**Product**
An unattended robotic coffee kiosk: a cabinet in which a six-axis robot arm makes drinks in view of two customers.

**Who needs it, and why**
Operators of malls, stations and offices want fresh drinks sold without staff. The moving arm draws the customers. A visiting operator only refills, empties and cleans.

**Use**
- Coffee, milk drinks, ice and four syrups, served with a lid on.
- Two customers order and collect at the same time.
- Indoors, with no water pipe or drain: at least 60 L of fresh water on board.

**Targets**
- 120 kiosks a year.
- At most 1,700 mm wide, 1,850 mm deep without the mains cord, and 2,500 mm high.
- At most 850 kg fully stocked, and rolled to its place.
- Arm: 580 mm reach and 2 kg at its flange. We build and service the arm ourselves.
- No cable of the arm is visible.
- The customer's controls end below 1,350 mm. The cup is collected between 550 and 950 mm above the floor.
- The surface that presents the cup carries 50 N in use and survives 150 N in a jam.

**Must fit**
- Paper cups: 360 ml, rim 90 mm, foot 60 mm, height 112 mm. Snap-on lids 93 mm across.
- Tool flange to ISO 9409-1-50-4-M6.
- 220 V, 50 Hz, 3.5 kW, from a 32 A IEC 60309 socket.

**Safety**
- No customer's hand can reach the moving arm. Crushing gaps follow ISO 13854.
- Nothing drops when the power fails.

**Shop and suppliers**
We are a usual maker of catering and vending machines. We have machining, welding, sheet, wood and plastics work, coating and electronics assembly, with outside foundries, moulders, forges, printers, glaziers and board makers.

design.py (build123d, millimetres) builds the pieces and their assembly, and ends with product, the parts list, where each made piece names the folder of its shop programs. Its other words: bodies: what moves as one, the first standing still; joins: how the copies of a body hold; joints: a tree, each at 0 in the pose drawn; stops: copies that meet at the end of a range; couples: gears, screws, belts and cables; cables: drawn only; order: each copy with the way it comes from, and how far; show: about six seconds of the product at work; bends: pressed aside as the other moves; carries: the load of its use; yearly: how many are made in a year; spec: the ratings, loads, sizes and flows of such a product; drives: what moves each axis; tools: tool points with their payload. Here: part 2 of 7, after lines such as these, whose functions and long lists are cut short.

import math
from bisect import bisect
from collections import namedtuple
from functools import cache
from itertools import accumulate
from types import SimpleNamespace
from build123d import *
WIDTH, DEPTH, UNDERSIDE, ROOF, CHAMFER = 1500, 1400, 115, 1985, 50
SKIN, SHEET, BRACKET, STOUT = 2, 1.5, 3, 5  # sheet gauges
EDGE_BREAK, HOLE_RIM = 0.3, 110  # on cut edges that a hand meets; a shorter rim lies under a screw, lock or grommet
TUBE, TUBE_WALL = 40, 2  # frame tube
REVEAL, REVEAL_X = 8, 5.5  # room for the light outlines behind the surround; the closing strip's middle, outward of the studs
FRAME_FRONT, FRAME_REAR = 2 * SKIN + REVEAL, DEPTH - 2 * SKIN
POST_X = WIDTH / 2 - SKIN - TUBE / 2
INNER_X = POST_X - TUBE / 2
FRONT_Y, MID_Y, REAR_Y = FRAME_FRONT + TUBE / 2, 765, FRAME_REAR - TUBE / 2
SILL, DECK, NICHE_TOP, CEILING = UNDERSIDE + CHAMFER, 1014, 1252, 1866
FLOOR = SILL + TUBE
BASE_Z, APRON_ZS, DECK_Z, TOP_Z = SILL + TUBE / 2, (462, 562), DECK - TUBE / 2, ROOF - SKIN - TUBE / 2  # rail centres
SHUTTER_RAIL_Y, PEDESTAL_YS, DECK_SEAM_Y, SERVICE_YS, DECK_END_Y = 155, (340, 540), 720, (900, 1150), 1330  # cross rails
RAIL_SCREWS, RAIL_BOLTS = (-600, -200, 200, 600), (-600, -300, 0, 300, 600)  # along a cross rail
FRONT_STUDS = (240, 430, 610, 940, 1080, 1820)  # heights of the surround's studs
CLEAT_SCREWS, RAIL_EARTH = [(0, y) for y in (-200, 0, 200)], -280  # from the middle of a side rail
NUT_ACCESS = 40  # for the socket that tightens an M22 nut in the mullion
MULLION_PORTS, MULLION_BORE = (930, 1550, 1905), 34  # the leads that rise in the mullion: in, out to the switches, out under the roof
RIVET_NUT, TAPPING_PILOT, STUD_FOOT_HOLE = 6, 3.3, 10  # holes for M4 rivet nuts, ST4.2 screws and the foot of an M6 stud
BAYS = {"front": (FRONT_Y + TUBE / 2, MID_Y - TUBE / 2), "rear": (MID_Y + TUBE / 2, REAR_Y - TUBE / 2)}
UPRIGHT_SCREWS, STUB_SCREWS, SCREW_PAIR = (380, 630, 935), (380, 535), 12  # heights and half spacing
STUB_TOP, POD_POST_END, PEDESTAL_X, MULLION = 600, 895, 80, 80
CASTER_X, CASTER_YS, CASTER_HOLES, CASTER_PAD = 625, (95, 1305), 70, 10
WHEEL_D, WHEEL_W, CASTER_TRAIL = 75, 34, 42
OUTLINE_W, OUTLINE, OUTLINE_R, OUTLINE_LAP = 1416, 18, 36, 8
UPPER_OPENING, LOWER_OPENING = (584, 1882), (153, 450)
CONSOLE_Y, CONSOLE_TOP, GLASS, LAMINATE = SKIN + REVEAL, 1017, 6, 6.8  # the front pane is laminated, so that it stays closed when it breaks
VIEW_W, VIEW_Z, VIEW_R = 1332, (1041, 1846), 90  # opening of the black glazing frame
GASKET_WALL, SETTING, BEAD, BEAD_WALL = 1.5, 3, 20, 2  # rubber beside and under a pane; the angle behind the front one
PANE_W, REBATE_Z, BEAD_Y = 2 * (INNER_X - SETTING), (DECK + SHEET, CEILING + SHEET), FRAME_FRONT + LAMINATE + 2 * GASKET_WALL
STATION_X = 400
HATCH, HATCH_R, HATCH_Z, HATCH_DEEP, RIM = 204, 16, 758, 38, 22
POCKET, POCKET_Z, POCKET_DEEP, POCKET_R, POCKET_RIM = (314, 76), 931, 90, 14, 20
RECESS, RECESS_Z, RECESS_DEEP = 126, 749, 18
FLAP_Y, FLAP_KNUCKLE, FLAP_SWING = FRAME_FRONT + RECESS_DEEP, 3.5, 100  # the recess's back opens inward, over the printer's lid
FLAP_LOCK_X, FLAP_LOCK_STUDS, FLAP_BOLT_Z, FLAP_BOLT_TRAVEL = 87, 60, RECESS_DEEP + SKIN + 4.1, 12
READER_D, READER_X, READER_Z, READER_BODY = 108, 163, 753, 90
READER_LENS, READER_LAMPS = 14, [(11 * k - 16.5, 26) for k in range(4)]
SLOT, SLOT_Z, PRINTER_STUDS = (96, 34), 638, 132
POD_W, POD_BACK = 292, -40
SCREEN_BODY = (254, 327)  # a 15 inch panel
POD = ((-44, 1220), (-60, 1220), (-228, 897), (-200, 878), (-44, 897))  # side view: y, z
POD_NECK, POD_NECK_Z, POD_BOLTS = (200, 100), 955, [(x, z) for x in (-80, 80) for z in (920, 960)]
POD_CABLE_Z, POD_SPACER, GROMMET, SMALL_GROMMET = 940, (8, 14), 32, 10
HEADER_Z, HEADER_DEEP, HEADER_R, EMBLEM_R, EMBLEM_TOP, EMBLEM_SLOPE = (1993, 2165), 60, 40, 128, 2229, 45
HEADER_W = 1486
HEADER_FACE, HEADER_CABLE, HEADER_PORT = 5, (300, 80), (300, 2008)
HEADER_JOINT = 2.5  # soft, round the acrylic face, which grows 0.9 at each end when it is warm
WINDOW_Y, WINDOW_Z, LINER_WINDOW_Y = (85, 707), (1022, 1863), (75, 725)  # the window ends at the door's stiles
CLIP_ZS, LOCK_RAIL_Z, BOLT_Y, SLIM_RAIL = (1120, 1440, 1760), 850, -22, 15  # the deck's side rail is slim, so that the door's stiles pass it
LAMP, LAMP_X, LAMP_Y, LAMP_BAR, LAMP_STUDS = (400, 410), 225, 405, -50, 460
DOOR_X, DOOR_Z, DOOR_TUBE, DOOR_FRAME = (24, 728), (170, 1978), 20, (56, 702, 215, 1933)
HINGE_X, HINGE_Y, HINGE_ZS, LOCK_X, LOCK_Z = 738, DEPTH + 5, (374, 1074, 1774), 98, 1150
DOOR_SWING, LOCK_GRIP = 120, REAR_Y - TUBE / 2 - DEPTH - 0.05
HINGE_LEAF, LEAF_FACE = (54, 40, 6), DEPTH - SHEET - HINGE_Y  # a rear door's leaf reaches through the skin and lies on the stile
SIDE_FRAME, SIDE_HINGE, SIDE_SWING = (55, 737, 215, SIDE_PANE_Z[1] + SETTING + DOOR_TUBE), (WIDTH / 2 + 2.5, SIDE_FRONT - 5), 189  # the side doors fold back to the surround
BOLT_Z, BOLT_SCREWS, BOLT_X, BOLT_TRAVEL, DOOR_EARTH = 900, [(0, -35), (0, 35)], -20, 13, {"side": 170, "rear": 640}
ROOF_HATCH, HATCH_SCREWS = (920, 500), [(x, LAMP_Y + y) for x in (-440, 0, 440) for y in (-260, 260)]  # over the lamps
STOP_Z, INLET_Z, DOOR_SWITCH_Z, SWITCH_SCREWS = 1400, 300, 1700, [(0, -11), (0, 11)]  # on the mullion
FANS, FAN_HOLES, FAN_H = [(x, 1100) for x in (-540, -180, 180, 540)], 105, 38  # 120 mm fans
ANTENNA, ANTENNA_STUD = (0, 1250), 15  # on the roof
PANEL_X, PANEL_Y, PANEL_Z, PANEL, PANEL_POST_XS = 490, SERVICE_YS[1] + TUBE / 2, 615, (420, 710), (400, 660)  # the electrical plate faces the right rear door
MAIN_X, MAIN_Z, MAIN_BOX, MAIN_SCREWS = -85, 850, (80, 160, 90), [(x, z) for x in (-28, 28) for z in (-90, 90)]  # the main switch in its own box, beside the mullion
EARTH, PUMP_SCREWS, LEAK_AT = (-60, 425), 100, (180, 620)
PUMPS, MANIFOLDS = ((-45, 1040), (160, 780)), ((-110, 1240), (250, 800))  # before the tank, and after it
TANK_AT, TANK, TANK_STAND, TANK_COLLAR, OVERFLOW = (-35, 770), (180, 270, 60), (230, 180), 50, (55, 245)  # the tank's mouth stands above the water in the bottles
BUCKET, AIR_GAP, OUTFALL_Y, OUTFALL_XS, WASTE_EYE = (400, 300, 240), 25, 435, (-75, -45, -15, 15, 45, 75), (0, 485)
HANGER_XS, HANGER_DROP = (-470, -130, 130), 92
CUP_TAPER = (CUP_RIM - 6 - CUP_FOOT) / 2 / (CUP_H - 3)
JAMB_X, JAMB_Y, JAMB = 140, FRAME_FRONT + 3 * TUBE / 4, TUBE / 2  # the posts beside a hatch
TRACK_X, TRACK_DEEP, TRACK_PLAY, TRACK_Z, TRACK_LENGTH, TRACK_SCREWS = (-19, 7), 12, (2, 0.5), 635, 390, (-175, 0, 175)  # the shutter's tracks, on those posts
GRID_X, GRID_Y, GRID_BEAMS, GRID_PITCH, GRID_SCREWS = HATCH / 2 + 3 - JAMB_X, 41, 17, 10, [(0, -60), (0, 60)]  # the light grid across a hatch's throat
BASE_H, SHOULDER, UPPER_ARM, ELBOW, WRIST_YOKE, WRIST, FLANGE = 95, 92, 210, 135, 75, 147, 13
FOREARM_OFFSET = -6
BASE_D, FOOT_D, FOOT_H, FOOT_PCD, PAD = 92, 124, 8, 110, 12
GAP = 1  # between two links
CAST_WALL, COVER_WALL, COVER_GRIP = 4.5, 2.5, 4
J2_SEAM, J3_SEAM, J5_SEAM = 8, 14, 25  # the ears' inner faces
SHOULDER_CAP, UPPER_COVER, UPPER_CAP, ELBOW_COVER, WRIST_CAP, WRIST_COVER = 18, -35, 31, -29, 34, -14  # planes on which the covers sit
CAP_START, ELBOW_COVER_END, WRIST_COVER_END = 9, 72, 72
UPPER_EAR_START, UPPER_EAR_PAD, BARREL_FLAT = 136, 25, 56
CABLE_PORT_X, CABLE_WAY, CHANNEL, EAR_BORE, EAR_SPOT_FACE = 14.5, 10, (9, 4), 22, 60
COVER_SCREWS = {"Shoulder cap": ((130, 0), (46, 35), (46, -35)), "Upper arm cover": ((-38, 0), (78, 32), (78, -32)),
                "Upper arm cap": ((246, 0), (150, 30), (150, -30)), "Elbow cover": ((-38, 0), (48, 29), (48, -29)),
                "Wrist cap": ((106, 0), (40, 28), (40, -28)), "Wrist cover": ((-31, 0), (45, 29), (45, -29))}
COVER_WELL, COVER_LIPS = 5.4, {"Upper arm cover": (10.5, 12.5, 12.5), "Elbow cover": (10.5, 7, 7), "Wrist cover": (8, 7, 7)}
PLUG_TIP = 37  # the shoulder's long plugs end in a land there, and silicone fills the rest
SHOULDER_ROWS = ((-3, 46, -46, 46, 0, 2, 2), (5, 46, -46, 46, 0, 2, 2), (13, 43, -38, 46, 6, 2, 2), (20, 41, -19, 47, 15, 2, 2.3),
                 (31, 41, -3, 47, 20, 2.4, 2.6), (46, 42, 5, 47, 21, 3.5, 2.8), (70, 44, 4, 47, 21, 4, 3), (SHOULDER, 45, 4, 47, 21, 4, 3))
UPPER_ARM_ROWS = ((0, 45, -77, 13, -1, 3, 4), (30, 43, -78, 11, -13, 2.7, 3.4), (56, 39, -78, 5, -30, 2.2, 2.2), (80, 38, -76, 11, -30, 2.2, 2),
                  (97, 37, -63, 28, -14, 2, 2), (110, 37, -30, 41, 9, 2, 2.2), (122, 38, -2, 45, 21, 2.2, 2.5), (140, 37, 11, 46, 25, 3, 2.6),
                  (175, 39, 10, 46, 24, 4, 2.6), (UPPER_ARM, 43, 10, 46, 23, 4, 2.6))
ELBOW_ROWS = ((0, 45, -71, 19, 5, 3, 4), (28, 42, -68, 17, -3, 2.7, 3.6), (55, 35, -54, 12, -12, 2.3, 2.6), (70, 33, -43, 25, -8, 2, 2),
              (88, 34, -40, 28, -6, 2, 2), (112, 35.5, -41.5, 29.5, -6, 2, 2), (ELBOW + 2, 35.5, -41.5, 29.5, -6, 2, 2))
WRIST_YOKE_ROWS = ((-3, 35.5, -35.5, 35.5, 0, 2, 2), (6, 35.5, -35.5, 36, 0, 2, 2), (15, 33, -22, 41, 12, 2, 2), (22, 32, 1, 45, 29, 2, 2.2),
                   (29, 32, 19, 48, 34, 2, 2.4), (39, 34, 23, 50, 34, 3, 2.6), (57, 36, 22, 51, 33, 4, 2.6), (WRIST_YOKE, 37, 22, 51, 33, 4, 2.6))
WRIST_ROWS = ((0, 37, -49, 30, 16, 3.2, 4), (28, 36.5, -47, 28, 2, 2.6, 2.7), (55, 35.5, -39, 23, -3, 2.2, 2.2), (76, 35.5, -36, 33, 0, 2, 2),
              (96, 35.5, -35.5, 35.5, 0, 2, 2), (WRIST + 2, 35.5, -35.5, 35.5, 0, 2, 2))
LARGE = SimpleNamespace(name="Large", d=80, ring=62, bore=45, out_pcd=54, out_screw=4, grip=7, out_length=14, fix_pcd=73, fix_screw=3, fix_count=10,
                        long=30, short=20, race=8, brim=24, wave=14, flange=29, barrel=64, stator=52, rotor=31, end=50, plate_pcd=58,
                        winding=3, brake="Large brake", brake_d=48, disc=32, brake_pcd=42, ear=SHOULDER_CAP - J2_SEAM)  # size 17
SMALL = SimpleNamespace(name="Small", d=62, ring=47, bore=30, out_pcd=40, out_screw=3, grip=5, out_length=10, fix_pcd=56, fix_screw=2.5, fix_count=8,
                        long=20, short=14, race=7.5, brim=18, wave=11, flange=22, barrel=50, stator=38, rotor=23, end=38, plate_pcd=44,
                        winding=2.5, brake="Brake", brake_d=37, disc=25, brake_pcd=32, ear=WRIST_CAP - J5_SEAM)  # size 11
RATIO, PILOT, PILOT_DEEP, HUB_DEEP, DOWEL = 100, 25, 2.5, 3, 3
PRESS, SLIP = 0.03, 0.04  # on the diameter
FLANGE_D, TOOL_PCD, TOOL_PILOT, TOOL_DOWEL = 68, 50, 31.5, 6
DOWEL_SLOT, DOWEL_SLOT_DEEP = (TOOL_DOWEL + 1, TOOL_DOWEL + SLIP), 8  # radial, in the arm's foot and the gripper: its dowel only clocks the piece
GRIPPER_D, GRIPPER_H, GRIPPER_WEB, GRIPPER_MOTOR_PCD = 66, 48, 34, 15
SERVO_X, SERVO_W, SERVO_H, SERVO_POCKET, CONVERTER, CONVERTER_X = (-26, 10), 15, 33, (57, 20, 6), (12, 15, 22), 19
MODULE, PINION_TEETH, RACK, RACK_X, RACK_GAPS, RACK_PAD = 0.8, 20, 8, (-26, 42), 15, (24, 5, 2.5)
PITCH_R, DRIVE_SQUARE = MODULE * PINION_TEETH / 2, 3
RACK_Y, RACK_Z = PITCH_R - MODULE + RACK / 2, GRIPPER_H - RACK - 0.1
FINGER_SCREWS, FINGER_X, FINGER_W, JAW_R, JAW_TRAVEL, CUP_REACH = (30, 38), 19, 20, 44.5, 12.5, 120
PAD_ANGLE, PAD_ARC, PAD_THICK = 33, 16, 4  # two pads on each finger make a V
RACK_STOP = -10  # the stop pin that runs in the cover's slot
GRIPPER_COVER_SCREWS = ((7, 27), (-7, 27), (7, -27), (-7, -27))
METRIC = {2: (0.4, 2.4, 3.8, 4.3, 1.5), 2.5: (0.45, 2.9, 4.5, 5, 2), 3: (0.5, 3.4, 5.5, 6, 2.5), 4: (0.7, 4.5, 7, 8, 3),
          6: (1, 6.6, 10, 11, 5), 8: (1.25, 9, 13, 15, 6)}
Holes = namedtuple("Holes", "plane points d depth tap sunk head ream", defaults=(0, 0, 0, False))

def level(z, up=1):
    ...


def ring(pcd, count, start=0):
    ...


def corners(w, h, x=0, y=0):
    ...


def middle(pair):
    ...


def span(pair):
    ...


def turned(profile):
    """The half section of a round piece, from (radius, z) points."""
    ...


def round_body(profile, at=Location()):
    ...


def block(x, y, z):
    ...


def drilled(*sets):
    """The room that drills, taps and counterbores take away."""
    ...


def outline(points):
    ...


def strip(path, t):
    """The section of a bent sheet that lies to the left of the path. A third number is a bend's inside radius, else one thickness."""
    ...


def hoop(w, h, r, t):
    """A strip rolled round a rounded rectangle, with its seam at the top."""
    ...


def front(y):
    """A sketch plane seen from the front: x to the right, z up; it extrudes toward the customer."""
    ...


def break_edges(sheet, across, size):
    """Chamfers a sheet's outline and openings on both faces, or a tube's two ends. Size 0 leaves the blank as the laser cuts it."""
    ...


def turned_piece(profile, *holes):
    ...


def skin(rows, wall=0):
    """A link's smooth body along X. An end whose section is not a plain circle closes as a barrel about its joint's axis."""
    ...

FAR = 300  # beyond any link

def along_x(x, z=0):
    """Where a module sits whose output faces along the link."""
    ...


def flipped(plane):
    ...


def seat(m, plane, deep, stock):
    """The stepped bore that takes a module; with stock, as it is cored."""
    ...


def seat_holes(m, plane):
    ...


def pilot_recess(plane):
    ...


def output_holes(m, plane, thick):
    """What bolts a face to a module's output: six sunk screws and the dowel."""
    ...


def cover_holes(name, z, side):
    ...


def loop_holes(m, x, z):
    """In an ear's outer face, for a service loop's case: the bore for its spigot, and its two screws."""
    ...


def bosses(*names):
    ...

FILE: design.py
def zone(x, z):
    return block(x, (-FAR, FAR), z)


def cover(name, rows, z, side, x=(-FAR, FAR)):
    """The part of a link's skin beyond the plane z: a shell with three screw bosses."""
    room = skin(rows, COVER_WALL).cut(*bosses(name))
    with BuildPart() as shell:
        add(skin(rows))
        add(zone(x, sorted((z, side * FAR))), mode=Mode.INTERSECT)
        add(room, mode=Mode.SUBTRACT)
        add(drilled(Holes(level(z + side * 50, side), COVER_SCREWS[name], METRIC[2.5][1], 51, sunk=50 - COVER_GRIP, head=COVER_WELL)), mode=Mode.SUBTRACT)
        for (u, v), lip in zip(COVER_SCREWS[name], COVER_LIPS.get(name, ())):
            with BuildSketch(level(z + side * lip)), Locations((u, v)):
                Rectangle(2 * COVER_WELL, COVER_WELL, rotation=math.copysign(90, v) if v else 180, align=(Align.MIN, Align.CENTER))
            extrude(amount=side * 50, mode=Mode.SUBTRACT)
    return shell.part


SHOULDER_YOKE = SimpleNamespace(m=LARGE, rows=SHOULDER_ROWS, reach=SHOULDER, seam=J2_SEAM, cap=SHOULDER_CAP, clear=50, neck=44, cover="Shoulder cap")
FOREARM_YOKE = SimpleNamespace(m=SMALL, rows=WRIST_YOKE_ROWS, reach=WRIST_YOKE, seam=J5_SEAM, cap=WRIST_CAP, clear=43, neck=38, cover="Wrist cap")


def yoke_holes(y):
    """Holes from the cap's side, from the ear's inner face, from the foot, and down through the neck."""
    ear, foot = level(y.seam).shift_origin((y.reach, 0, y.seam)), along_x(0)
    (ear_screws, ear_dowel), (foot_screws, foot_dowel) = output_holes(y.m, ear, y.cap - y.seam), output_holes(y.m, foot, y.neck)
    foot_screws = foot_screws._replace(head=foot_screws.head + 2)  # wide enough for a drill that reaches past the ear
    return ((*loop_holes(y.m, y.reach, y.cap), Holes(level(y.cap), [(CABLE_PORT_X, 0)], CABLE_WAY, y.cap - 1),
             ear_screws, cover_holes(y.cover, y.cap, 1)),
            (ear_dowel,), (Holes(flipped(foot), [(0, 0)], CABLE_WAY + 1, CABLE_PORT_X - 1), foot_dowel), (foot_screws,))


def yoke(y):
    """A round foot on one joint's output, and an ear on the next one's."""
    with BuildPart() as link:
        add(skin(y.rows))
        add(zone((-FAR, 0), (-FAR, FAR)), mode=Mode.SUBTRACT)
        add(zone((CAP_START, FAR), (y.cap, FAR)), mode=Mode.SUBTRACT)
        add(zone((y.reach - y.clear, FAR), (-FAR, y.seam)), mode=Mode.SUBTRACT)
        add([pilot_recess(along_x(0)), pilot_recess(Plane(origin=(y.reach, 0, y.seam)))], mode=Mode.SUBTRACT)
        with BuildSketch(level(y.cap)):
            with Locations((middle((CABLE_PORT_X, y.reach)), 0)):
                Rectangle(y.reach - CABLE_PORT_X, CHANNEL[0])
        extrude(amount=-CHANNEL[1], mode=Mode.SUBTRACT)
        for holes in yoke_holes(y):
            add(drilled(*holes), mode=Mode.SUBTRACT)
    return link.part


def make_shoulder_yoke():
    return yoke(SHOULDER_YOKE)


def make_wrist_yoke():
    return yoke(FOREARM_YOKE)


NECK_PLUGS = {"left": 0, "right": 3, "front right": 4, "front left": 5}  # the foot's screws that the cap leaves open


def make_neck_plug(y, which):
    """Stands on a screw's head, set in silicone, and closes its counterbore flush with the skin."""
    holes = yoke_holes(y)[-1][0]
    r, foot = holes.head / 2 - 0.1, y.m.grip + y.m.out_screw
    with BuildPart() as plug:
        add(round_body([(0, foot), (r, foot, 0.5), (r, PLUG_TIP), (0, PLUG_TIP)], along_x(0).location * Pos(*holes.points[NECK_PLUGS[which]])))
        add(skin(y.rows), mode=Mode.INTERSECT)
    return plug.part


def barrel_wall(m):
    return Solid.make_cylinder(m.d / 2 + 5, 2 * FAR, level(-FAR))


@cache
def upper_arm_room():
    """The cored hollow, from the shoulder barrel's wall to the elbow ear."""
    ear_pad = Solid.make_cylinder(46, 30, Plane(origin=(UPPER_ARM, 0, UPPER_EAR_PAD - 30)))
    room = skin(UPPER_ARM_ROWS, CAST_WALL).cut(barrel_wall(LARGE)).cut(zone((UPPER_EAR_START - 6, FAR), (-FAR, J3_SEAM + CAST_WALL))).cut(ear_pad)
    return room.cut(*bosses("Upper arm cover", "Upper arm cap"))


def upper_arm_holes():
    """Holes from the ear side, from the cover side, and those that lie deep."""
    screws, dowel = output_holes(LARGE, Plane(origin=(UPPER_ARM, 0, J3_SEAM)), UPPER_EAR_PAD - J3_SEAM + 1)
    return ((*loop_holes(LARGE, UPPER_ARM, J3_SEAM + LARGE.ear), screws, cover_holes("Upper arm cap", UPPER_CAP, 1)),
            (cover_holes("Upper arm cover", UPPER_COVER, -1),), (seat_holes(LARGE, level(J2_SEAM)), dowel))


def make_upper_arm():
    with BuildPart() as link:
        add(skin(UPPER_ARM_ROWS))
        add(zone((-FAR, FAR), (UPPER_COVER, UPPER_CAP)), mode=Mode.INTERSECT)
        add(upper_arm_room(), mode=Mode.SUBTRACT)
        add(zone((-FAR, BARREL_FLAT), (J2_SEAM - GAP, FAR)), mode=Mode.SUBTRACT)
        add(zone((UPPER_EAR_START, FAR), (-FAR, J3_SEAM)), mode=Mode.SUBTRACT)
        add([seat(LARGE, level(J2_SEAM), 60, 0), pilot_recess(Plane(origin=(UPPER_ARM, 0, J3_SEAM)))], mode=Mode.SUBTRACT)
        with BuildSketch(level(J3_SEAM + LARGE.ear)):
            circles([(UPPER_ARM, 0)], EAR_SPOT_FACE)
        extrude(amount=FAR, mode=Mode.SUBTRACT)
        add(drilled(*sum(upper_arm_holes(), ())), mode=Mode.SUBTRACT)
    return link.part


ELBOW_LINK = SimpleNamespace(m=LARGE, rows=ELBOW_ROWS, seam=J3_SEAM, cut=ELBOW_COVER, end=ELBOW_COVER_END, nose=along_x(ELBOW, FOREARM_OFFSET), cover="Elbow cover")
WRIST_LINK = SimpleNamespace(m=SMALL, rows=WRIST_ROWS, seam=J5_SEAM, cut=WRIST_COVER, end=WRIST_COVER_END, nose=along_x(WRIST), cover="Wrist cover")
NOSE_LEDGE = 34  # from a roll joint's output face to the cored hollow


def capsule_room(c):
    room = skin(c.rows, CAST_WALL).cut(barrel_wall(c.m)).cut(zone((c.nose.origin.X - NOSE_LEDGE, FAR), (-FAR, FAR)))
    return room.cut(*bosses(c.cover))


def capsule(c):
    """A barrel for a pitch joint's module, running out in a nose for a roll joint's."""
    with BuildPart() as link:
        add(skin(c.rows))
        add(zone((-FAR, c.end), (-FAR, c.cut)), mode=Mode.SUBTRACT)
        add(capsule_room(c), mode=Mode.SUBTRACT)
        add(zone((-FAR, BARREL_FLAT), (c.seam - GAP, FAR)), mode=Mode.SUBTRACT)
        add(zone((c.nose.origin.X - GAP, FAR), (-FAR, FAR)), mode=Mode.SUBTRACT)
        add([seat(c.m, level(c.seam), 60, 0), seat(SMALL, c.nose, NOSE_LEDGE + 1, 0)], mode=Mode.SUBTRACT)
        add(drilled(cover_holes(c.cover, c.cut, -1), seat_holes(c.m, level(c.seam)), seat_holes(SMALL, c.nose)), mode=Mode.SUBTRACT)
    return link.part


def make_elbow():
    return capsule(ELBOW_LINK)


def make_wrist():
    return capsule(WRIST_LINK)


def make_shoulder_cap():
    return cover("Shoulder cap", SHOULDER_ROWS, SHOULDER_CAP, 1, (CAP_START + 0.3, FAR))


def make_upper_arm_cover():
    return cover("Upper arm cover", UPPER_ARM_ROWS, UPPER_COVER, -1)


def make_upper_arm_cap():
    return cover("Upper arm cap", UPPER_ARM_ROWS, UPPER_CAP, 1)


def make_elbow_cover():
    return cover("Elbow cover", ELBOW_ROWS, ELBOW_COVER, -1, (-FAR, ELBOW_COVER_END - 0.3))


def make_wrist_cap():
    return cover("Wrist cap", WRIST_YOKE_ROWS, WRIST_CAP, 1, (CAP_START + 0.3, FAR))


def make_wrist_cover():
    return cover("Wrist cover", WRIST_ROWS, WRIST_COVER, -1, (-FAR, WRIST_COVER_END - 0.3))


def arm_base():
    m, top, ledge = LARGE, BASE_H - GAP, BASE_H - LARGE.flange
    profile = [(m.d / 2, top, 0.4), (BASE_D / 2, top, 0.5), (BASE_D / 2, FOOT_H, 2), (FOOT_D / 2, FOOT_H, 1), (FOOT_D / 2, 0, 0.5), (41, 0, 0.5),
               (41, ledge - 14), (m.barrel / 2, ledge - 14), (m.barrel / 2, ledge, 0.5), (m.d / 2, ledge)]
    return (profile, seat_holes(m, level(BASE_H)), Holes(level(0, -1), ring(FOOT_PCD, 4, 45), METRIC[6][1], FOOT_H + 1),
            Holes(level(0, -1), [(FOOT_PCD / 2, 0)], TOOL_DOWEL, FOOT_H + 2, ream=True))


def make_arm_base():
    """One of the pad's dowels locates the foot in a reamed hole, the other clocks it in a slot."""
    profile, *holes = arm_base()
    with BuildPart() as base:
        revolve(turned(profile), Axis.Z)
        add(drilled(*holes), mode=Mode.SUBTRACT)
        with BuildSketch(), Locations((-FOOT_PCD / 2, 0)):
            SlotOverall(*DOWEL_SLOT)
        extrude(amount=FOOT_H, mode=Mode.SUBTRACT)
    return base.part


def tool_flange():
    """ISO 9409-1-50-4-M6."""
    profile = [(TOOL_PILOT / 2, FLANGE, 0.4), (FLANGE_D / 2 - 2.5, FLANGE, 0.5), (FLANGE_D / 2 - 2.5, FLANGE - 4), (FLANGE_D / 2, FLANGE - 4, 1),
               (FLANGE_D / 2, 0, 0.5), (PILOT / 2, 0, 0.4), (PILOT / 2, PILOT_DEEP), (CABLE_WAY / 2, PILOT_DEEP), (CABLE_WAY / 2, FLANGE - 6), (TOOL_PILOT / 2, FLANGE - 6)]
    return (profile, *output_holes(SMALL, level(0), FLANGE), Holes(level(FLANGE), ring(TOOL_PCD, 4, 45), 6, FLANGE + 4, tap=FLANGE + 2),
            Holes(level(FLANGE), [(0, -TOOL_PCD / 2)], TOOL_DOWEL, 7, ream=True))


def make_tool_flange():
    return turned_piece(*tool_flange())


# ---------------------------------------------------------------- gripper

def gripper_body():
    """The turned blank, and the holes from the front."""
    spigot = (TOOL_PILOT - SLIP) / 2
    profile = [(3.5, GRIPPER_H), (GRIPPER_D / 2, GRIPPER_H, 0.5), (GRIPPER_D / 2, 0, 1.5), (spigot, 0), (spigot, -4, 0.5), (3.5, -4)]
    face = level(GRIPPER_H)
    return (profile, Holes(face, ring(TOOL_PCD, 4, 45), METRIC[6][1], GRIPPER_H + 1, sunk=GRIPPER_H - 20, head=METRIC[6][3]),
            Holes(level(RACK_Z), ring(GRIPPER_MOTOR_PCD, 2), METRIC[2.5][1], 7, sunk=RACK_Z - GRIPPER_WEB - 3, head=METRIC[2.5][3]),
            Holes(face, GRIPPER_COVER_SCREWS, 3, 8, tap=6))


def make_gripper_body():
    profile, *holes = gripper_body()
    with BuildPart() as body:
        revolve(turned(profile), Axis.Z)
        with BuildSketch(level(RACK_Z)):
            Circle(PITCH_R + 3)
            with Locations((0, RACK_Y), (0, -RACK_Y)):
                Rectangle(GRIPPER_D + 2, RACK + 0.1)
        extrude(amount=RACK + 1, mode=Mode.SUBTRACT)
        with BuildSketch(level(GRIPPER_WEB)):
            RectangleRounded(*SERVO_POCKET)
        extrude(amount=-GRIPPER_H, mode=Mode.SUBTRACT)
        with BuildSketch(), Locations((0, -TOOL_PCD / 2)):
            SlotOverall(*DOWEL_SLOT, rotation=90)
        extrude(amount=DOWEL_SLOT_DEEP, mode=Mode.SUBTRACT)
        add(drilled(*holes), mode=Mode.SUBTRACT)
    return body.part


def make_gripper_cover():
    with BuildPart() as lid:
        with BuildSketch():
            Circle(GRIPPER_D / 2 - 0.5)
            for side in (1, -1):
                with Locations((side * (RACK_PAD[0] - JAW_TRAVEL + 20), side * RACK_Y)):
                    Rectangle(40, RACK_PAD[1] + 0.5, mode=Mode.SUBTRACT)
                with Locations((side * RACK_STOP, side * (RACK_Y + 1))):
                    SlotOverall(2 * JAW_TRAVEL + DOWEL, DOWEL + 0.5, mode=Mode.SUBTRACT)
            with Locations(*GRIPPER_COVER_SCREWS):
                Circle(METRIC[3][1] / 2, mode=Mode.SUBTRACT)
        extrude(amount=SHEET)
    return lid.part


def rack_holes():
    return (Holes(level(RACK + RACK_PAD[2]), [(x, RACK_Y) for x in FINGER_SCREWS], 2.5, 13, tap=11.5),
            Holes(level(RACK), [(RACK_STOP, RACK_Y + 1)], DOWEL, RACK + 2, ream=True))

def make_rack():
    pitch, flank = math.pi * MODULE, math.tan(math.radians(20))
    gap = [(side * (pitch / 4 + 0.04 - y * flank), PITCH_R + y) for side, y in ((-1, -1.5 * MODULE), (1, -1.5 * MODULE), (1, 1.25 * MODULE), (-1, 1.25 * MODULE))]
    with BuildPart() as rack:
        add(block(RACK_X, (RACK_Y - RACK / 2, RACK_Y + RACK / 2), (0, RACK)))
        add(block((RACK_PAD[0], RACK_X[1]), (RACK_Y - RACK_PAD[1] / 2, RACK_Y + RACK_PAD[1] / 2), (RACK, RACK + RACK_PAD[2])))
        with BuildSketch():
            with GridLocations(pitch, 0, RACK_GAPS, 1):
                Polygon(*gap, align=None)
        extrude(amount=RACK, mode=Mode.SUBTRACT)
        add(drilled(*rack_holes()), mode=Mode.SUBTRACT)
    return rack.part


def make_pinion():
    base, root, tip = PITCH_R * math.cos(math.radians(20)), PITCH_R - 1.25 * MODULE, PITCH_R + MODULE

    def flank(r, side):
        roll = math.acos(min(base / r, 1))
        a = (math.pi * MODULE / 4 - 0.04) / PITCH_R + math.tan(math.radians(20)) - math.radians(20) - math.tan(roll) + roll
        return r * math.cos(a), side * r * math.sin(a)

    with BuildPart() as pinion:
        with BuildSketch(mode=Mode.PRIVATE) as tooth:
            with BuildLine():
                for side in (1, -1):
                    ThreePointArc(flank(base, side), flank(PITCH_R, side), flank(tip, side))
                Line(flank(tip, 1), flank(tip, -1))
                Polyline(flank(base, 1), flank(root - 0.3, 1), flank(root - 0.3, -1), flank(base, -1))
            make_face()
        with BuildSketch():
            Circle(root)
            with PolarLocations(0, PINION_TEETH):
                add(tooth.sketch)
            Rectangle(DRIVE_SQUARE + SLIP, DRIVE_SQUARE + SLIP, mode=Mode.SUBTRACT)
        extrude(amount=RACK - 1)
    return pinion.part


def on_jaw(r, degrees):
    return r * math.cos(math.radians(degrees)), CUP_REACH + r * math.sin(math.radians(degrees))


def make_finger():
    foot, outer = RACK_Z + RACK + RACK_PAD[2], JAW_R + BRACKET
    heel, tip = on_jaw(outer, -55), on_jaw(outer / math.cos(math.radians(5)), 48)
    knee = (FINGER_X, heel[1] - (heel[0] - FINGER_X) * math.tan(math.radians(35)))
    path = [(RACK_X[1] + 2, foot + BRACKET), (FINGER_X, foot + BRACKET), knee, (*on_jaw(outer / math.cos(math.radians(49)), -6), JAW_R), tip]
    wide = RACK_Y + 5
    with BuildPart() as finger:
        extrude(Plane.XZ * strip(path, BRACKET), amount=wide, both=True)
        extrude(Plane.YZ * outline([(-FINGER_W / 2, 0), (wide, 0), (wide, foot + 14), (FINGER_W / 2, foot + 19), (FINGER_W / 2, FAR), (-FINGER_W / 2, FAR)]),
                amount=FAR, mode=Mode.INTERSECT)
        add(drilled(Holes(level(foot + BRACKET), [(x, RACK_Y) for x in FINGER_SCREWS], METRIC[2.5][1], BRACKET + 1)), mode=Mode.SUBTRACT)
    return finger.part


def make_finger_pad():
    """A wedge that leans with the cup's wall; Z is the axis of the finger's arc, and points to the cup's rim."""
    z, r = FINGER_W / 2 - 1, JAW_R - PAD_THICK
    with BuildPart() as pad:
        revolve(Rot(0, 0, -PAD_ARC / 2) * turned([(r - z * CUP_TAPER, -z), (JAW_R, -z), (JAW_R, z), (r + z * CUP_TAPER, z)]), Axis.Z, PAD_ARC)
    return pad.part


def make_gripper_motor():
    with BuildPart() as servo:
        add(block(SERVO_X, (-SERVO_W / 2, SERVO_W / 2), (-SERVO_H, 0)))
        Cylinder(3.45, 4)
        Hole(2.03, 6)
        add(drilled(Holes(level(0), ring(GRIPPER_MOTOR_PCD, 2), 2.5, 7, tap=6)), mode=Mode.SUBTRACT)
    return servo.part


def make_gripper_motor_shaft():
    shoulder = RACK_Z + 0.5 - GRIPPER_WEB
    with BuildPart() as shaft:
        revolve(turned([(0, -6), (2, -6), (2, shoulder + RACK - 1, 0.3), (0, shoulder + RACK - 1)]), Axis.Z)
        with BuildSketch(level(shoulder)):
            Circle(3)
            Rectangle(DRIVE_SQUARE, DRIVE_SQUARE, mode=Mode.SUBTRACT)
        extrude(amount=RACK, mode=Mode.SUBTRACT)
    return shaft.part


# ---------------------------------------------------------------- welded frame

def tube_face(normal):
    """A face of a frame tube that lies along Z; a point's second number is its place along the tube."""
    n = Vector(normal)
    return Plane(origin=n * (TUBE / 2), x_dir=Vector(0, 0, 1).cross(n), z_dir=n)


def wall_holes(points, d=RIVET_NUT, normal=(0, -1, 0), across=TUBE):
    return Holes(tube_face(normal).offset((across - TUBE) / 2), points, d, 6)


def stud_holes(places):
    """A stud passes the outer wall; the socket for its nut passes the inner one."""
    return [Holes(tube_face((0, s, 0)), [(0, z) for z in places], d, 8) for s, d in ((-1, 8), (1, 18))]


Member = namedtuple("Member", "ends holes w h wall", defaults=(TUBE, TUBE, TUBE_WALL))
MEMBERS = {
    "Front post": Member((SILL, ROOF - SKIN), stud_holes(FRONT_STUDS)),
    "Post": Member((SILL, ROOF - SKIN), [wall_holes([(x, BOLT_Z + z) for x, z in BOLT_SCREWS])]),
    "Cross rail": Member((-INNER_X, INNER_X), [wall_holes([(0, x) for x in RAIL_SCREWS], TAPPING_PILOT)]),
    "Apron rail": Member((-INNER_X, INNER_X), [wall_holes([(0, 0)])], TUBE / 2),  # the hole vents it for welding
    "Header rail": Member((-INNER_X, INNER_X), stud_holes(RAIL_BOLTS)),
    "Front side rail": Member((-span(BAYS["front"]) / 2, span(BAYS["front"]) / 2), [wall_holes([(0, RAIL_EARTH)])]),
    "Deck side rail": Member((-span(BAYS["front"]) / 2, span(BAYS["front"]) / 2), [wall_holes([(0, RAIL_EARTH)], across=SLIM_RAIL)], TUBE, SLIM_RAIL, SHEET),
    "Rear side rail": Member((-span(BAYS["rear"]) / 2, span(BAYS["rear"]) / 2), [wall_holes(CLEAT_SCREWS, TAPPING_PILOT)]),
    "Skid": Member((FRAME_FRONT, FRAME_REAR), []),
    "Upright": Member((FLOOR, DECK - TUBE), [wall_holes([(x, z) for z in UPRIGHT_SCREWS for x in (-SCREW_PAIR, SCREW_PAIR)])]),
    "Stub post": Member((FLOOR, STUB_TOP), [wall_holes([(x, z) for z in STUB_SCREWS for x in (-SCREW_PAIR, SCREW_PAIR)])]),
    "Pod post": Member((POD_POST_END, DECK - TUBE), stud_holes([z for x, z in POD_BOLTS if x > 0])),
    "Shutter post": Member((APRON_ZS[0] - TUBE / 2, DECK - TUBE), [wall_holes([(x, HATCH_Z + z) for x, z in GRID_SCREWS], across=JAMB),
                                                                   wall_holes([(0, TRACK_Z + z) for z in TRACK_SCREWS], normal=(0, 1, 0), across=JAMB)], JAMB, JAMB, SHEET),
    "Mullion": Member((FLOOR, TOP_Z - TUBE / 2), [*(Holes(tube_face((0, s, 0)), [(0, STOP_Z), (0, INLET_Z)], d, 16) for s, d in ((1, 22.5), (-1, NUT_ACCESS))),
                                                 Holes(tube_face((0, -1, 0)), [(0, z) for z in MULLION_PORTS], NUT_ACCESS, 16),
                                                 *(wall_holes([(x, DOOR_SWITCH_Z + z) for x, z in SWITCH_SCREWS], normal=(s, 0, 0), across=MULLION) for s in (1, -1))], MULLION),
    "Door stile": Member(DOOR_FRAME[2:], [], DOOR_TUBE, DOOR_TUBE, SHEET),
    "Door rail": Member((DOOR_FRAME[0] + DOOR_TUBE, DOOR_FRAME[1] - DOOR_TUBE), [wall_holes([(0, DOOR_EARTH["rear"])], across=DOOR_TUBE)], DOOR_TUBE, DOOR_TUBE, SHEET),
    "Side door stile": Member(SIDE_FRAME[2:], [wall_holes([(0, z) for z in CLIP_ZS], TAPPING_PILOT, across=DOOR_TUBE)], DOOR_TUBE, DOOR_TUBE, SHEET),
    "Side door rail": Member((SIDE_FRAME[0] + DOOR_TUBE, SIDE_FRAME[1] - DOOR_TUBE), [wall_holes([(0, DOOR_EARTH["side"])], across=DOOR_TUBE)], DOOR_TUBE, DOOR_TUBE, SHEET),
    "Pod neck": Member((POD_BACK, CONSOLE_Y), [], *POD_NECK, BRACKET),
}
OPEN_ENDED = ("Skid", "Mullion")  # a hand reaches their sawn ends


def make_member(name):
    m = MEMBERS[name]
    with BuildPart() as tube:
        with BuildSketch(level(m.ends[0])):
            RectangleRounded(m.w, m.h, m.wall + 1)
            RectangleRounded(m.w - 2 * m.wall, m.h - 2 * m.wall, 1, mode=Mode.SUBTRACT)
        extrude(amount=span(m.ends))
        if name in OPEN_ENDED:
            break_edges(tube, Axis.Z, EDGE_BREAK)
        if m.holes:
            add(drilled(*m.holes), mode=Mode.SUBTRACT)
    return tube.part


CASTER_TAPS = Holes(level(CASTER_PAD), corners(CASTER_HOLES, CASTER_HOLES), 8, CASTER_PAD + 5, tap=CASTER_PAD + 3)
PAD_HOLES = (Holes(level(0), ring(FOOT_PCD, 4, 45), 6, PAD + 4, tap=PAD + 2), Holes(level(0), ring(FOOT_PCD, 2), TOOL_DOWEL, PAD + 2, ream=True))


def make_caster_pad():
    with BuildPart() as pad:
        with BuildSketch():
            RectangleRounded(CASTER_HOLES + 26, CASTER_HOLES + 26, 8)
        extrude(amount=CASTER_PAD)
        add(drilled(CASTER_TAPS), mode=Mode.SUBTRACT)
    return pad.part


def make_arm_pad():
    with BuildPart() as pad:
        with BuildSketch():
            Rectangle(2 * PEDESTAL_X + TUBE, span(PEDESTAL_YS) - TUBE)
            Circle(30, mode=Mode.SUBTRACT)
        extrude(amount=-PAD)
        add(drilled(*PAD_HOLES), mode=Mode.SUBTRACT)
    return pad.part


UPRIGHTS = [*((s * PEDESTAL_X, y) for s in (-1, 1) for y in PEDESTAL_YS), *((s * STATION_X, PEDESTAL_YS[0]) for s in (-1, 1))]
PANEL_POSTS = [(x, SERVICE_YS[1]) for x in PANEL_POST_XS]
STUBS = [(s * STATION_X, SHUTTER_RAIL_Y) for s in (-1, 1)]
INFILL = 2 * INNER_X - 2  # width of the sheets that lie between the posts


def rail_screws(ys):
    return [(x, y) for y in ys for x in RAIL_SCREWS]


def circles(points, d, mode=Mode.ADD):
    with Locations(*points):
        Circle(d / 2, mode=mode)


def punch(points, d):
    circles(points, d, Mode.SUBTRACT)


def make_floor():
    with BuildPart() as floor:
        with BuildSketch():
            with Locations((0, middle((FRONT_Y, REAR_Y)))):
                Rectangle(INFILL, REAR_Y - FRONT_Y)
            with Locations(*UPRIGHTS, *PANEL_POSTS, *STUBS):
                Rectangle(TUBE + 10, TUBE + 10, mode=Mode.SUBTRACT)
            with Locations((0, REAR_Y)):
                Rectangle(MULLION + 10, TUBE + 10, mode=Mode.SUBTRACT)
            with Locations(*PUMPS):
                punch(ring(PUMP_SCREWS, 2), TAPPING_PILOT)
            with Locations(*MANIFOLDS):
                punch(ring(PUMP_SCREWS, 2, 90), TAPPING_PILOT)
        extrude(amount=SHEET)
    return floor.part


def make_skirt(edge=EDGE_BREAK):
    """Closes the chamfer under a side; two lengths a side."""
    with BuildPart() as skirt:
        extrude(Plane.XZ * strip([(WIDTH / 2 - CHAMFER - 1, UNDERSIDE), (WIDTH / 2 - 1, SILL), (INNER_X + 8, SILL)], SHEET), amount=(FRAME_REAR - FRAME_FRONT) / 4 - 0.25, both=True)
        if edge:  # both ends, and the free lower edge
            near, *_, far = skirt.faces().sort_by(Axis.Y)
            chamfer(near.edges() + far.edges() + skirt.edges().filter_by(Axis.Y).sort_by(Axis.Z)[:2], edge)
    return skirt.part


def make_loom_hanger():
    x = span(PEDESTAL_YS) / 2
    path = [(-x - 18, -SHEET), (-x, -SHEET), (-x, -HANGER_DROP), (x, -HANGER_DROP), (x, -SHEET), (x + 18, -SHEET)]
    with BuildPart() as hanger:
        extrude(Plane.XZ * strip(path, SHEET), amount=12, both=True)
    return hanger.part


def make_drain_bracket():
    """Holds the ends of the drain hoses and the level sensor above the waste bucket, which slides out under them."""
    back = PEDESTAL_YS[0] + TUBE / 2 + SKIN
    with BuildPart() as bracket:
        extrude(Plane.YZ * strip([(back, -50), (back, 0), (WASTE_EYE[1] + 20, 0)], SKIN), amount=OUTFALL_XS[-1] + 20, both=True)
        with BuildSketch():
            circles([(x, OUTFALL_Y) for x in OUTFALL_XS], 11.2)
            circles([WASTE_EYE], 12.5)
        extrude(amount=SKIN, mode=Mode.SUBTRACT)
    return bracket.part


def make_tank_stand():
    y, z = TANK_STAND[0] / 2, TANK_STAND[1] - SHEET
    with BuildPart() as stand:
        extrude(Plane.YZ * strip([(-y - 20, 0), (-y, 0), (-y, z), (y, z), (y, 0), (y + 20, 0)], SHEET), amount=TANK[0] / 2 + 10, both=True)
        Hole(10)  # drips run off
    return stand.part


def make_tank_collar():
    return make_throat(TANK[0] + 4, TANK[0] + 4, TANK[0] / 3, TANK_COLLAR)


def make_switch_plate():
    zs = (MAIN_Z + MAIN_SCREWS[0][1] - 15, DECK - 10)
    with BuildPart() as plate:
        with BuildSketch(Plane.XZ):
            with Locations((0, middle(zs) - MAIN_Z)):
                RectangleRounded(MAIN_BOX[0] + 10, span(zs), 5)
            punch(MAIN_SCREWS, 5.4)
        extrude(amount=-BRACKET)
    return plate.part


def make_caster_plate():
    """z = 0 is the floor, here and for the fork."""
    with BuildPart() as plate:
        with BuildSketch(level(UNDERSIDE)):
            RectangleRounded(90, 90, 10)
            punch(corners(CASTER_HOLES, CASTER_HOLES), METRIC[8][1])
        extrude(amount=-5)
        revolve(turned([(0, 110), (35, 110), (35, 99, 1.5), (32.5, 99), (32.5, 96), (35, 90), (35, 88), (8, 88), (8, 78), (0, 78)]), Axis.Z)  # the swivel's two races
    return plate.part


def make_caster_fork():
    with BuildPart() as fork:
        extrude(Plane.YZ * outline([(0, 87.9), (-48, 87.9, 12), (-58, 27, 9), (0, 27)]), amount=28, both=True)
        fillet([e for side in fork.faces().filter_by(Axis.X) for e in side.edges() if e.center().Y < -1], 3)
        revolve(turned([(0, 24), (30, 24, 2), (30, 30), (40, 30, 3), (42, 66), (34, 74), (33, 87.9), (0, 87.9)]), Axis.Z)
        add([block(x, (-12, 30), (66, 76)) for x in ((-45, -28), (28, 45))], mode=Mode.SUBTRACT)  # windows for the foot's thumb wheel
        with BuildSketch(level(67)):
            Circle(33)
            punch(ring(68, 16), 7)
        extrude(amount=8)
        with Locations((0, -CASTER_TRAIL, WHEEL_D / 2)):
            Cylinder(13, 63, rotation=(0, 90, 0))  # the axle's bosses
            Cylinder(WHEEL_D / 2 + 2, WHEEL_W + 0.4, rotation=(0, 90, 0), mode=Mode.SUBTRACT)
            Cylinder(6, 66, rotation=(0, 90, 0))
        with BuildSketch(Plane.YZ.offset(33), Plane.YZ.offset(-30)), Locations((-CASTER_TRAIL, WHEEL_D / 2)):  # the axle's sockets
            RegularPolygon(3, 6, major_radius=False)
        extrude(amount=-3, mode=Mode.SUBTRACT)
        with Locations((0, 0, 83)):
            Cylinder(8.04, 10.2, mode=Mode.SUBTRACT)
    return fork.part


def make_caster_wheel():
    return turned_piece([(6.04, -WHEEL_W / 2), (WHEEL_D / 2, -WHEEL_W / 2, 3), (WHEEL_D / 2, WHEEL_W / 2, 3), (6.04, WHEEL_W / 2)])


# ---------------------------------------------------------------- front

def opening(heights, grow, mode=Mode.ADD):
    """The shape of one of the surround's two openings, grown all round."""
    with Locations((0, middle(heights))):
        RectangleRounded(OUTLINE_W + 2 * grow, span(heights) + 2 * grow, OUTLINE_R + grow, mode=mode)


def chamfered_panel(inset, bottom, top):
    x, cut = WIDTH / 2 - inset, SILL - bottom
    Polygon((cut - x, bottom), (x - cut, bottom), (x, SILL), (x, top), (-x, top), (-x, SILL), align=None)


def front_studs(heights):
    return [(s * POST_X, z) for z in heights for s in (-1, 1)]


def make_front_surround(edge=EDGE_BREAK):
    with BuildPart() as surround:
        with BuildSketch(Plane.XZ):
            chamfered_panel(0, UNDERSIDE, ROOF)
            opening(UPPER_OPENING, 0, Mode.SUBTRACT)
            opening(LOWER_OPENING, 0, Mode.SUBTRACT)
        extrude(amount=SKIN)
        break_edges(surround, Axis.Y, edge)
    return surround.part


def make_outline(heights, inner, outer, thick):
    """A band that follows an opening: the diffuser, and the LED tape round its edge."""
    with BuildPart() as band:
        with BuildSketch(Plane.XZ):
            opening(heights, outer)
            opening(heights, inner, Mode.SUBTRACT)
        extrude(amount=thick)
    return band.part


def make_reveal_strip():
    with BuildPart() as reveal:
        with BuildSketch(Plane.XZ):
            with Locations((REVEAL_X, middle((SILL, ROOF - SKIN)))):
                Rectangle(TUBE - 2 * REVEAL_X, ROOF - SKIN - SILL)
            punch([(0, z) for z in FRONT_STUDS], STUD_FOOT_HOLE)
        extrude(amount=REVEAL / 2, both=True)
    return reveal.part


def make_light_box_back(edge=EDGE_BREAK):
    with BuildPart() as back:
        with BuildSketch(Plane.XZ):
            chamfered_panel(SKIN, LOWER_OPENING[0] - 12, LOWER_OPENING[1] + 12)
            punch(front_studs(FRONT_STUDS[:2]), 7)
        extrude(amount=SKIN)
        break_edges(back, Axis.Y, edge)
    return back.part


def make_picture_panel():
    with BuildPart() as panel:
        with BuildSketch(Plane.XZ):
            opening(LOWER_OPENING, -OUTLINE - 0.5)
        extrude(amount=GLASS)
    return panel.part


def make_front_pane():
    with BuildPart() as pane:
        Box(PANE_W, LAMINATE, span(REBATE_Z) - 2 * SETTING)
    return pane.part


def make_glazing_gasket():
    with BuildPart() as gasket:
        Box(PANE_W, LAMINATE + 2 * GASKET_WALL, BEAD, align=(Align.CENTER, Align.CENTER, Align.MIN))
        add(block((-PANE_W, PANE_W), (-LAMINATE / 2, LAMINATE / 2), (SETTING, BEAD)), mode=Mode.SUBTRACT)
    return gasket.part


BEAD_HOLES = Holes(Plane.XZ, [(FRONT_Y - BEAD_Y, x) for x in RAIL_SCREWS], 5, BEAD_WALL + 2)


def make_glazing_bead():
    with BuildPart() as bead:
        with BuildSketch():
            Polygon((0, 0), (BEAD, 0), (BEAD, BEAD_WALL), (BEAD_WALL, BEAD_WALL), (BEAD_WALL, BEAD), (0, BEAD), align=None)
        extrude(amount=PANE_W / 2, both=True)
        add(drilled(BEAD_HOLES), mode=Mode.SUBTRACT)
    return bead.part


def make_glazing_frame(edge=EDGE_BREAK):
    with BuildPart() as frame:
        with BuildSketch(Plane.XZ):
            heights = (CONSOLE_TOP + 0.5, UPPER_OPENING[1] + 12)
            with Locations((0, middle(heights))):
                Rectangle(WIDTH - 2 * SKIN, span(heights))
            with Locations((0, middle(VIEW_Z))):
                RectangleRounded(VIEW_W, span(VIEW_Z), VIEW_R, mode=Mode.SUBTRACT)
            punch(front_studs(FRONT_STUDS[4:]), 7)
        extrude(amount=SKIN)
        break_edges(frame, Axis.Y, edge)
    return frame.part


def rim_lead(h):
    """Where the lead of a lit rim passes through to its LEDs."""
    return 0, -h / 2 - POCKET_RIM / 2


def make_console(edge=EDGE_BREAK):
    with BuildPart() as console:
        with BuildSketch(Plane.XZ):
            heights = (UPPER_OPENING[0] - 12, CONSOLE_TOP)
            with Locations((0, middle(heights))):
                Rectangle(WIDTH - 2 * SKIN, span(heights))
            with Locations((-STATION_X, HATCH_Z), (STATION_X, HATCH_Z)):
                RectangleRounded(HATCH, HATCH, HATCH_R, mode=Mode.SUBTRACT)
                punch([rim_lead(HATCH)], 9)
            with Locations((0, POCKET_Z)):
                RectangleRounded(*POCKET, POCKET_R, mode=Mode.SUBTRACT)
                punch([rim_lead(POCKET[1])], 9)
            with Locations((0, RECESS_Z)):
                RectangleRounded(RECESS, RECESS, POCKET_R, mode=Mode.SUBTRACT)
            with Locations((0, SLOT_Z)):
                Rectangle(SLOT[0] - 9.5, SLOT[1] - 7.5, mode=Mode.SUBTRACT)
            punch([(-READER_X, READER_Z), (READER_X, READER_Z)], READER_BODY + 1)
            punch([(-STATION_X, POD_CABLE_Z), (STATION_X, POD_CABLE_Z)], GROMMET)
            punch(front_studs(FRONT_STUDS[2:4]) + [(s * STATION_X + x, z) for s in (-1, 1) for x, z in POD_BOLTS], 7)
        extrude(amount=SKIN)
        break_edges(console, Axis.Y, edge)
    return console.part


def make_throat(w, h, r, deep, beams=0):
    """The wall of a hatch, the pocket or the recess."""
    with BuildPart() as throat:
        extrude(Plane.XZ * hoop(w, h, r, SHEET), amount=-deep)
        if beams:  # the light grid looks through these
            with BuildSketch(Plane.YZ), Locations((GRID_Y - FRAME_FRONT, 0)), GridLocations(0, GRID_PITCH, 1, beams):
                Circle(3)
            extrude(amount=w, both=True, mode=Mode.SUBTRACT)
    return throat.part


def make_throat_back(w, h):
    with BuildPart() as back:
        with BuildSketch(Plane.XZ):
            RectangleRounded(w + 8, h + 8, POCKET_R + 4)
        extrude(amount=-SHEET)
    return back.part


def make_recess_back():
    """A flap: released from the service menu, it is pushed in, and the printer's lid and roll lie right under the opening."""
    with BuildPart() as flap:
        with BuildSketch(Plane.XZ):
            RectangleRounded(RECESS + 2 * SHEET - 0.6, RECESS + 8, 5)  # flat, without a blend into the wall
        extrude(amount=-SKIN)
    return flap.part


def make_flap_hinge_wall_leaf():
    r, stop = FLAP_KNUCKLE, Rot(0, 0, FLAP_SWING)
    with BuildPart() as leaf:
        for z in ((-30, -15.1), (15.1, 30)):
            add([round_body([(0, z[0]), (r, z[0]), (r, z[1]), (0, z[1])]), block((1, r), (-18, 0), z), stop * block((0, 9), (-1, 2), z)])
        add(stop * block((r + 1, 9), (-1, 2), (-30, 30)))
        Cylinder(2, 40)
    return leaf.part


def make_flap_hinge_flap_leaf():
    with BuildPart() as leaf:
        Cylinder(FLAP_KNUCKLE, 30)
        add(block((0, 24), (-FLAP_KNUCKLE, -1), (-15, 15)))
        Cylinder(2.04, 30, mode=Mode.SUBTRACT)
    return leaf.part


def make_flap_lock():
    """z = 0 lies on the console's back."""
    with BuildPart() as lock:
        with BuildSketch():
            RectangleRounded(34, FLAP_LOCK_STUDS + 16, 3)
            punch(ring(FLAP_LOCK_STUDS, 2, 90), 7)
        extrude(amount=3)
        add(block((-17, 17), (-18, 18), (0, FLAP_BOLT_Z + 8)))
        add(round_body([(0, -17), (4.04, -17), (4.04, -7), (5.6, -7), (5.6, FLAP_BOLT_TRAVEL - 3), (0, FLAP_BOLT_TRAVEL - 3)], along_x(0, FLAP_BOLT_Z).location), mode=Mode.SUBTRACT)
    return lock.part


def make_flap_lock_bolt():
    return turned_piece([(0, -33), (4, -33, 1), (4, -7), (5.5, -7), (5.5, -3), (0, -3)])


def make_rim(w, h, r, inner, outer, thick, edge=0):
    """A lit rim round a hatch or the pocket, or the bezel that leaves only its two edges glowing."""
    with BuildPart() as rim:
        with BuildSketch(Plane.XZ):
            RectangleRounded(w + 2 * outer, h + 2 * outer, r + outer)
            RectangleRounded(w + 2 * inner, h + 2 * inner, r + inner, mode=Mode.SUBTRACT)
            if not inner:
                punch([rim_lead(h)], 5)
        extrude(amount=thick)
        break_edges(rim, Axis.Y, edge)
    return rim.part


def make_receipt_bezel():
    with BuildPart() as bezel:
        with BuildSketch(Plane.XZ):
            RectangleRounded(*SLOT, 2)
            add(outline([(-39, -3), (0, -13, 120), (39, -3), (39, 9), (0, 2, 170), (-39, 9)]), mode=Mode.SUBTRACT)
        extrude(amount=BRACKET)
    return bezel.part


def make_reader(window, lens=0):
    """The code reader has a lens in its window, the card reader a row of lamps above it."""
    with BuildPart() as reader:
        revolve(turned([(0, 4), (READER_D / 2, 4, 1.5), (READER_D / 2, 0), (READER_BODY / 2, 0), (READER_BODY / 2, -30, 1), (0, -30)]), Axis.Z)
        with BuildSketch(level(4)):
            RectangleRounded(window, window, 3)
            if lens:
                Circle(lens / 2, mode=Mode.SUBTRACT)
            else:
                circles(READER_LAMPS, 4)
        extrude(amount=-2, mode=Mode.SUBTRACT)
    return reader.part


def make_reader_window(window, lens=0):
    with BuildPart() as glass:
        with BuildSketch(level(4)):
            RectangleRounded(window, window, 3)
            if lens:
                Circle(lens / 2, mode=Mode.SUBTRACT)
        extrude(amount=-2)
    return glass.part


def make_receipt_printer():
    with BuildPart() as printer:
        add(block((-55, 55), (0, 120), (-35, 35)))
        with BuildSketch(Plane.XZ):
            Rectangle(PRINTER_STUDS + 16, 30)
            punch(ring(PRINTER_STUDS, 2), 7)
        extrude(amount=-3)
        with BuildSketch(level(35)), Locations((0, 72)):  # the seam of the lid over the roll, and its finger recess
            RectangleRounded(78, 80, 4)
            RectangleRounded(76, 78, 3, mode=Mode.SUBTRACT)
            with Locations((0, -42)):
                SlotOverall(36, 12)
        extrude(amount=-6, mode=Mode.SUBTRACT)
    return printer.part


def make_pod_shell(edge=EDGE_BREAK):
    """The pod's back and its two cheeks. Their seams with the face are welded corners and not blends."""
    a, b, c, d, e = POD
    with BuildPart() as wedge:
        extrude(Plane.YZ * outline([(0, a[1]), (*b, 2 * SKIN), (*c, 2 * SKIN), (*d, 2 * SKIN), e, (0, e[1])]), amount=POD_W / 2, both=True)
        break_edges(wedge, Axis.X, edge)
    with BuildPart() as shell:
        extrude(level(d[1] - 10) * strip([(POD_W / 2, c[0] - 10), (POD_W / 2, POD_BACK), (-POD_W / 2, POD_BACK), (-POD_W / 2, c[0] - 10)], SKIN), amount=400)
        add(wedge.part, mode=Mode.INTERSECT)
        if edge:  # along the top and the foot of the back
            with BuildSketch(Plane.YZ), Locations(*((y, z) for y in (POD_BACK, POD_BACK - SKIN) for z in (a[1], e[1]))):
                RegularPolygon(edge, 4)
            extrude(amount=POD_W / 2 - 2 * SKIN, both=True, mode=Mode.SUBTRACT)
        with BuildSketch(front(POD_BACK)):
            circles(POD_BOLTS, 8.7)
            circles([(0, POD_CABLE_Z)], GROMMET)
        extrude(amount=SKIN, mode=Mode.SUBTRACT)
    return shell.part


POD_SLOPE = Vector(0, *POD[1]) - Vector(0, *POD[2])
SCREEN = Plane(origin=Vector(0, *POD[2]) + POD_SLOPE / 2, x_dir=(1, 0, 0), z_dir=Vector(1, 0, 0).cross(POD_SLOPE))


def make_pod_face():
    with BuildPart() as face:
        extrude(Plane.YZ * strip(POD, SKIN), amount=POD_W / 2 - SKIN, both=True)
        with BuildSketch(SCREEN):
            RectangleRounded(SCREEN_BODY[0] + 2, SCREEN_BODY[1] + 2, 2)
        extrude(amount=-SKIN, mode=Mode.SUBTRACT)
    return face.part


def make_touch_screen():
    with BuildPart() as screen:
        with BuildSketch():
            RectangleRounded(POD_W - 12, 350, 4)
        extrude(amount=2)
        fillet(screen.edges().group_by(Axis.Z)[-1], 1.5)
        Box(*SCREEN_BODY, 14, align=(Align.CENTER, Align.CENTER, Align.MAX))
    return screen.part


def header_path(inset):
    """The header's outline, anticlockwise from its lower right corner; each corner has its radius."""
    x, z0, z1, slope = HEADER_W / 2 - inset, HEADER_Z[0] + inset, HEADER_Z[1] - inset, math.radians(EMBLEM_SLOPE)
    r = EMBLEM_R - inset
    peak = EMBLEM_TOP - EMBLEM_R + r * math.tan((math.pi / 2 + slope) / 2)
    return [(x, z0, HEADER_R - inset), (x, z1, HEADER_R - inset), ((peak - z1) / math.tan(slope) - x, z1, HEADER_R + inset), (-x, peak, r), (-x, z0, HEADER_R - inset)]


def make_header_rim(edge=EDGE_BREAK):
    path = [(0.1 + RAIL_SCREWS[1], HEADER_Z[0]), *((x, z, r - SHEET * (k != 2)) for k, (x, z, r) in enumerate(header_path(0))), (RAIL_SCREWS[1] - 0.1, HEADER_Z[0])]
    with BuildPart() as rim:
        extrude(front(HEADER_DEEP) * strip(path, SHEET), amount=HEADER_DEEP)
        break_edges(rim, Axis.Y, edge)
    return rim.part


def make_header_plate(thick, joint, *ports, edge=0):
    """The back, or the face. The backlight shines only through the lettering, which is left off."""
    with BuildPart() as plate:
        with BuildSketch(Plane.XZ):
            add(outline(header_path(SHEET + joint)))
            if ports:
                punch(ports, SMALL_GROMMET)
        extrude(amount=thick)
        break_edges(plate, Axis.Y, edge)
    return plate.part


def make_header_seal():
    with BuildPart() as seal:
        with BuildSketch(Plane.XZ):
            add(outline(header_path(SHEET)))
            add(outline(header_path(SHEET + HEADER_JOINT)), mode=Mode.SUBTRACT)
        extrude(amount=HEADER_FACE)
    return seal.part


def make_header_plinth():
    with BuildPart() as plinth:
        with BuildSketch():
            with Locations((0, FRONT_Y)):
                Rectangle(HEADER_W - 2 * HEADER_R, HEADER_DEEP - 6)
            punch([(x, FRONT_Y) for x in RAIL_BOLTS], STUD_FOOT_HOLE)
        extrude(amount=HEADER_Z[0] - ROOF)
    return plinth.part

# ---------------------------------------------------------------- sides, roof and doors

def make_side_skin(ys, window, edge=EDGE_BREAK):
    with BuildPart() as side:
        with BuildSketch(Plane.YZ):
            with Locations((middle(ys), middle((SILL, ROOF)))):
                Rectangle(span(ys), ROOF - SILL)
            if window:
                with Locations((middle(WINDOW_Y), middle(WINDOW_Z))):
                    RectangleRounded(span(WINDOW_Y), span(WINDOW_Z), 4, mode=Mode.SUBTRACT)
        extrude(amount=SKIN / 2, both=True)
        break_edges(side, Axis.X, edge)
    return side.part


def make_skin_cleat():
    with BuildPart() as cleat:
        extrude(Plane.XZ * strip([(-10, 0), (TUBE / 2, 0), (TUBE / 2, 25)], SHEET), amount=CLEAT_SCREWS[-1][1] + 30, both=True)
        with Locations(*CLEAT_SCREWS):
            Hole(2.8)
    return cleat.part


def make_side_liner():
    with BuildPart() as liner:
        with BuildSketch(Plane.YZ):
            with Locations((middle(BAYS["front"]), middle((DECK, TOP_Z - TUBE / 2)))):
                Rectangle(span(BAYS["front"]), TOP_Z - TUBE / 2 - DECK)
            with Locations((middle(LINER_WINDOW_Y), middle(VIEW_Z) + 4)):
                RectangleRounded(span(LINER_WINDOW_Y), span(VIEW_Z), 50, mode=Mode.SUBTRACT)
        extrude(amount=SHEET / 2, both=True)
    return liner.part


def make_roof(edge=EDGE_BREAK):
    with BuildPart() as roof:
        with BuildSketch():
            with Locations((0, middle((SKIN, DEPTH)))):
                Rectangle(WIDTH - 2 * SKIN - 1, DEPTH - SKIN - 1)
            punch(rail_screws((MID_Y, REAR_Y)) + [p for x, y in FANS for p in corners(FAN_HOLES, FAN_HOLES, x, y)], 5)
            punch([(x, FRONT_Y) for x in RAIL_BOLTS], 8)
            punch([HEADER_CABLE], SMALL_GROMMET)
            punch([ANTENNA], 12.5)
            punch(HATCH_SCREWS, TAPPING_PILOT)
            with Locations((0, LAMP_Y)):
                RectangleRounded(*ROOF_HATCH, 10, mode=Mode.SUBTRACT)
            for offset in range(-50, 51, 10):
                with Locations(*((x, y + offset) for x, y in FANS)):
                    SlotOverall(2 * round(math.sqrt(57 ** 2 - offset ** 2)), 6, mode=Mode.SUBTRACT)
        extrude(amount=SKIN)
        break_edges(roof, Axis.Z, edge)
    return roof.part


def make_roof_hatch(edge=EDGE_BREAK):
    with BuildPart() as hatch:
        with BuildSketch():
            with Locations((0, LAMP_Y)):
                RectangleRounded(ROOF_HATCH[0] + 40, ROOF_HATCH[1] + 40, 10)
            punch(HATCH_SCREWS, 5)
        extrude(amount=SHEET)
        break_edges(hatch, Axis.Z, edge)
    return hatch.part


def make_door_skin(edge=EDGE_BREAK):
    with BuildSketch() as cut_out:  # the flats keep the lock from turning
        Circle(11.25)
        Rectangle(20.2, 30, mode=Mode.INTERSECT)
    with BuildPart() as door:
        with BuildSketch(Plane.XZ):
            with Locations((middle(DOOR_X), middle(DOOR_Z))):
                RectangleRounded(span(DOOR_X), span(DOOR_Z), 3)
            with Locations((middle(DOOR_X), 400)), GridLocations(130, 16, 4, 8):
                SlotOverall(110, 7, mode=Mode.SUBTRACT)
            with Locations((LOCK_X, LOCK_Z)):
                add(cut_out.sketch, mode=Mode.SUBTRACT)
            with Locations(*((HINGE_X, z) for z in HINGE_ZS)):
                RectangleRounded(2 * HINGE_LEAF[0] + 2, HINGE_LEAF[1] + 6, 1, mode=Mode.SUBTRACT)
        extrude(amount=SHEET / 2, both=True)
        break_edges(door, Axis.Y, edge)
    return door.part


def make_hinge_post_leaf():
    stop, face = Rot(0, 0, -DOOR_SWING), LEAF_FACE + HINGE_LEAF[2]
    with BuildPart() as leaf:
        for z in ((-40, -20.1), (20.1, 40)):
            add([round_body([(0, z[0]), (7, z[0]), (7, z[1]), (0, z[1])]), block((-5, 5), (FRAME_REAR - HINGE_Y, 0), z)])
            add(stop * block((-18, 0), (face, face + 7), z))
        add(stop * block((-18, -8), (face, face + 7), (-40, 40)))
        Cylinder(4, 60)
    return leaf.part


def make_hinge_door_leaf():
    long, high, thick = HINGE_LEAF
    with BuildPart() as leaf:
        Cylinder(7, high)
        add(block((-long, 0), (LEAF_FACE, LEAF_FACE + thick), (-high / 2, high / 2)))
        Cylinder(4.04, high, mode=Mode.SUBTRACT)
    return leaf.part
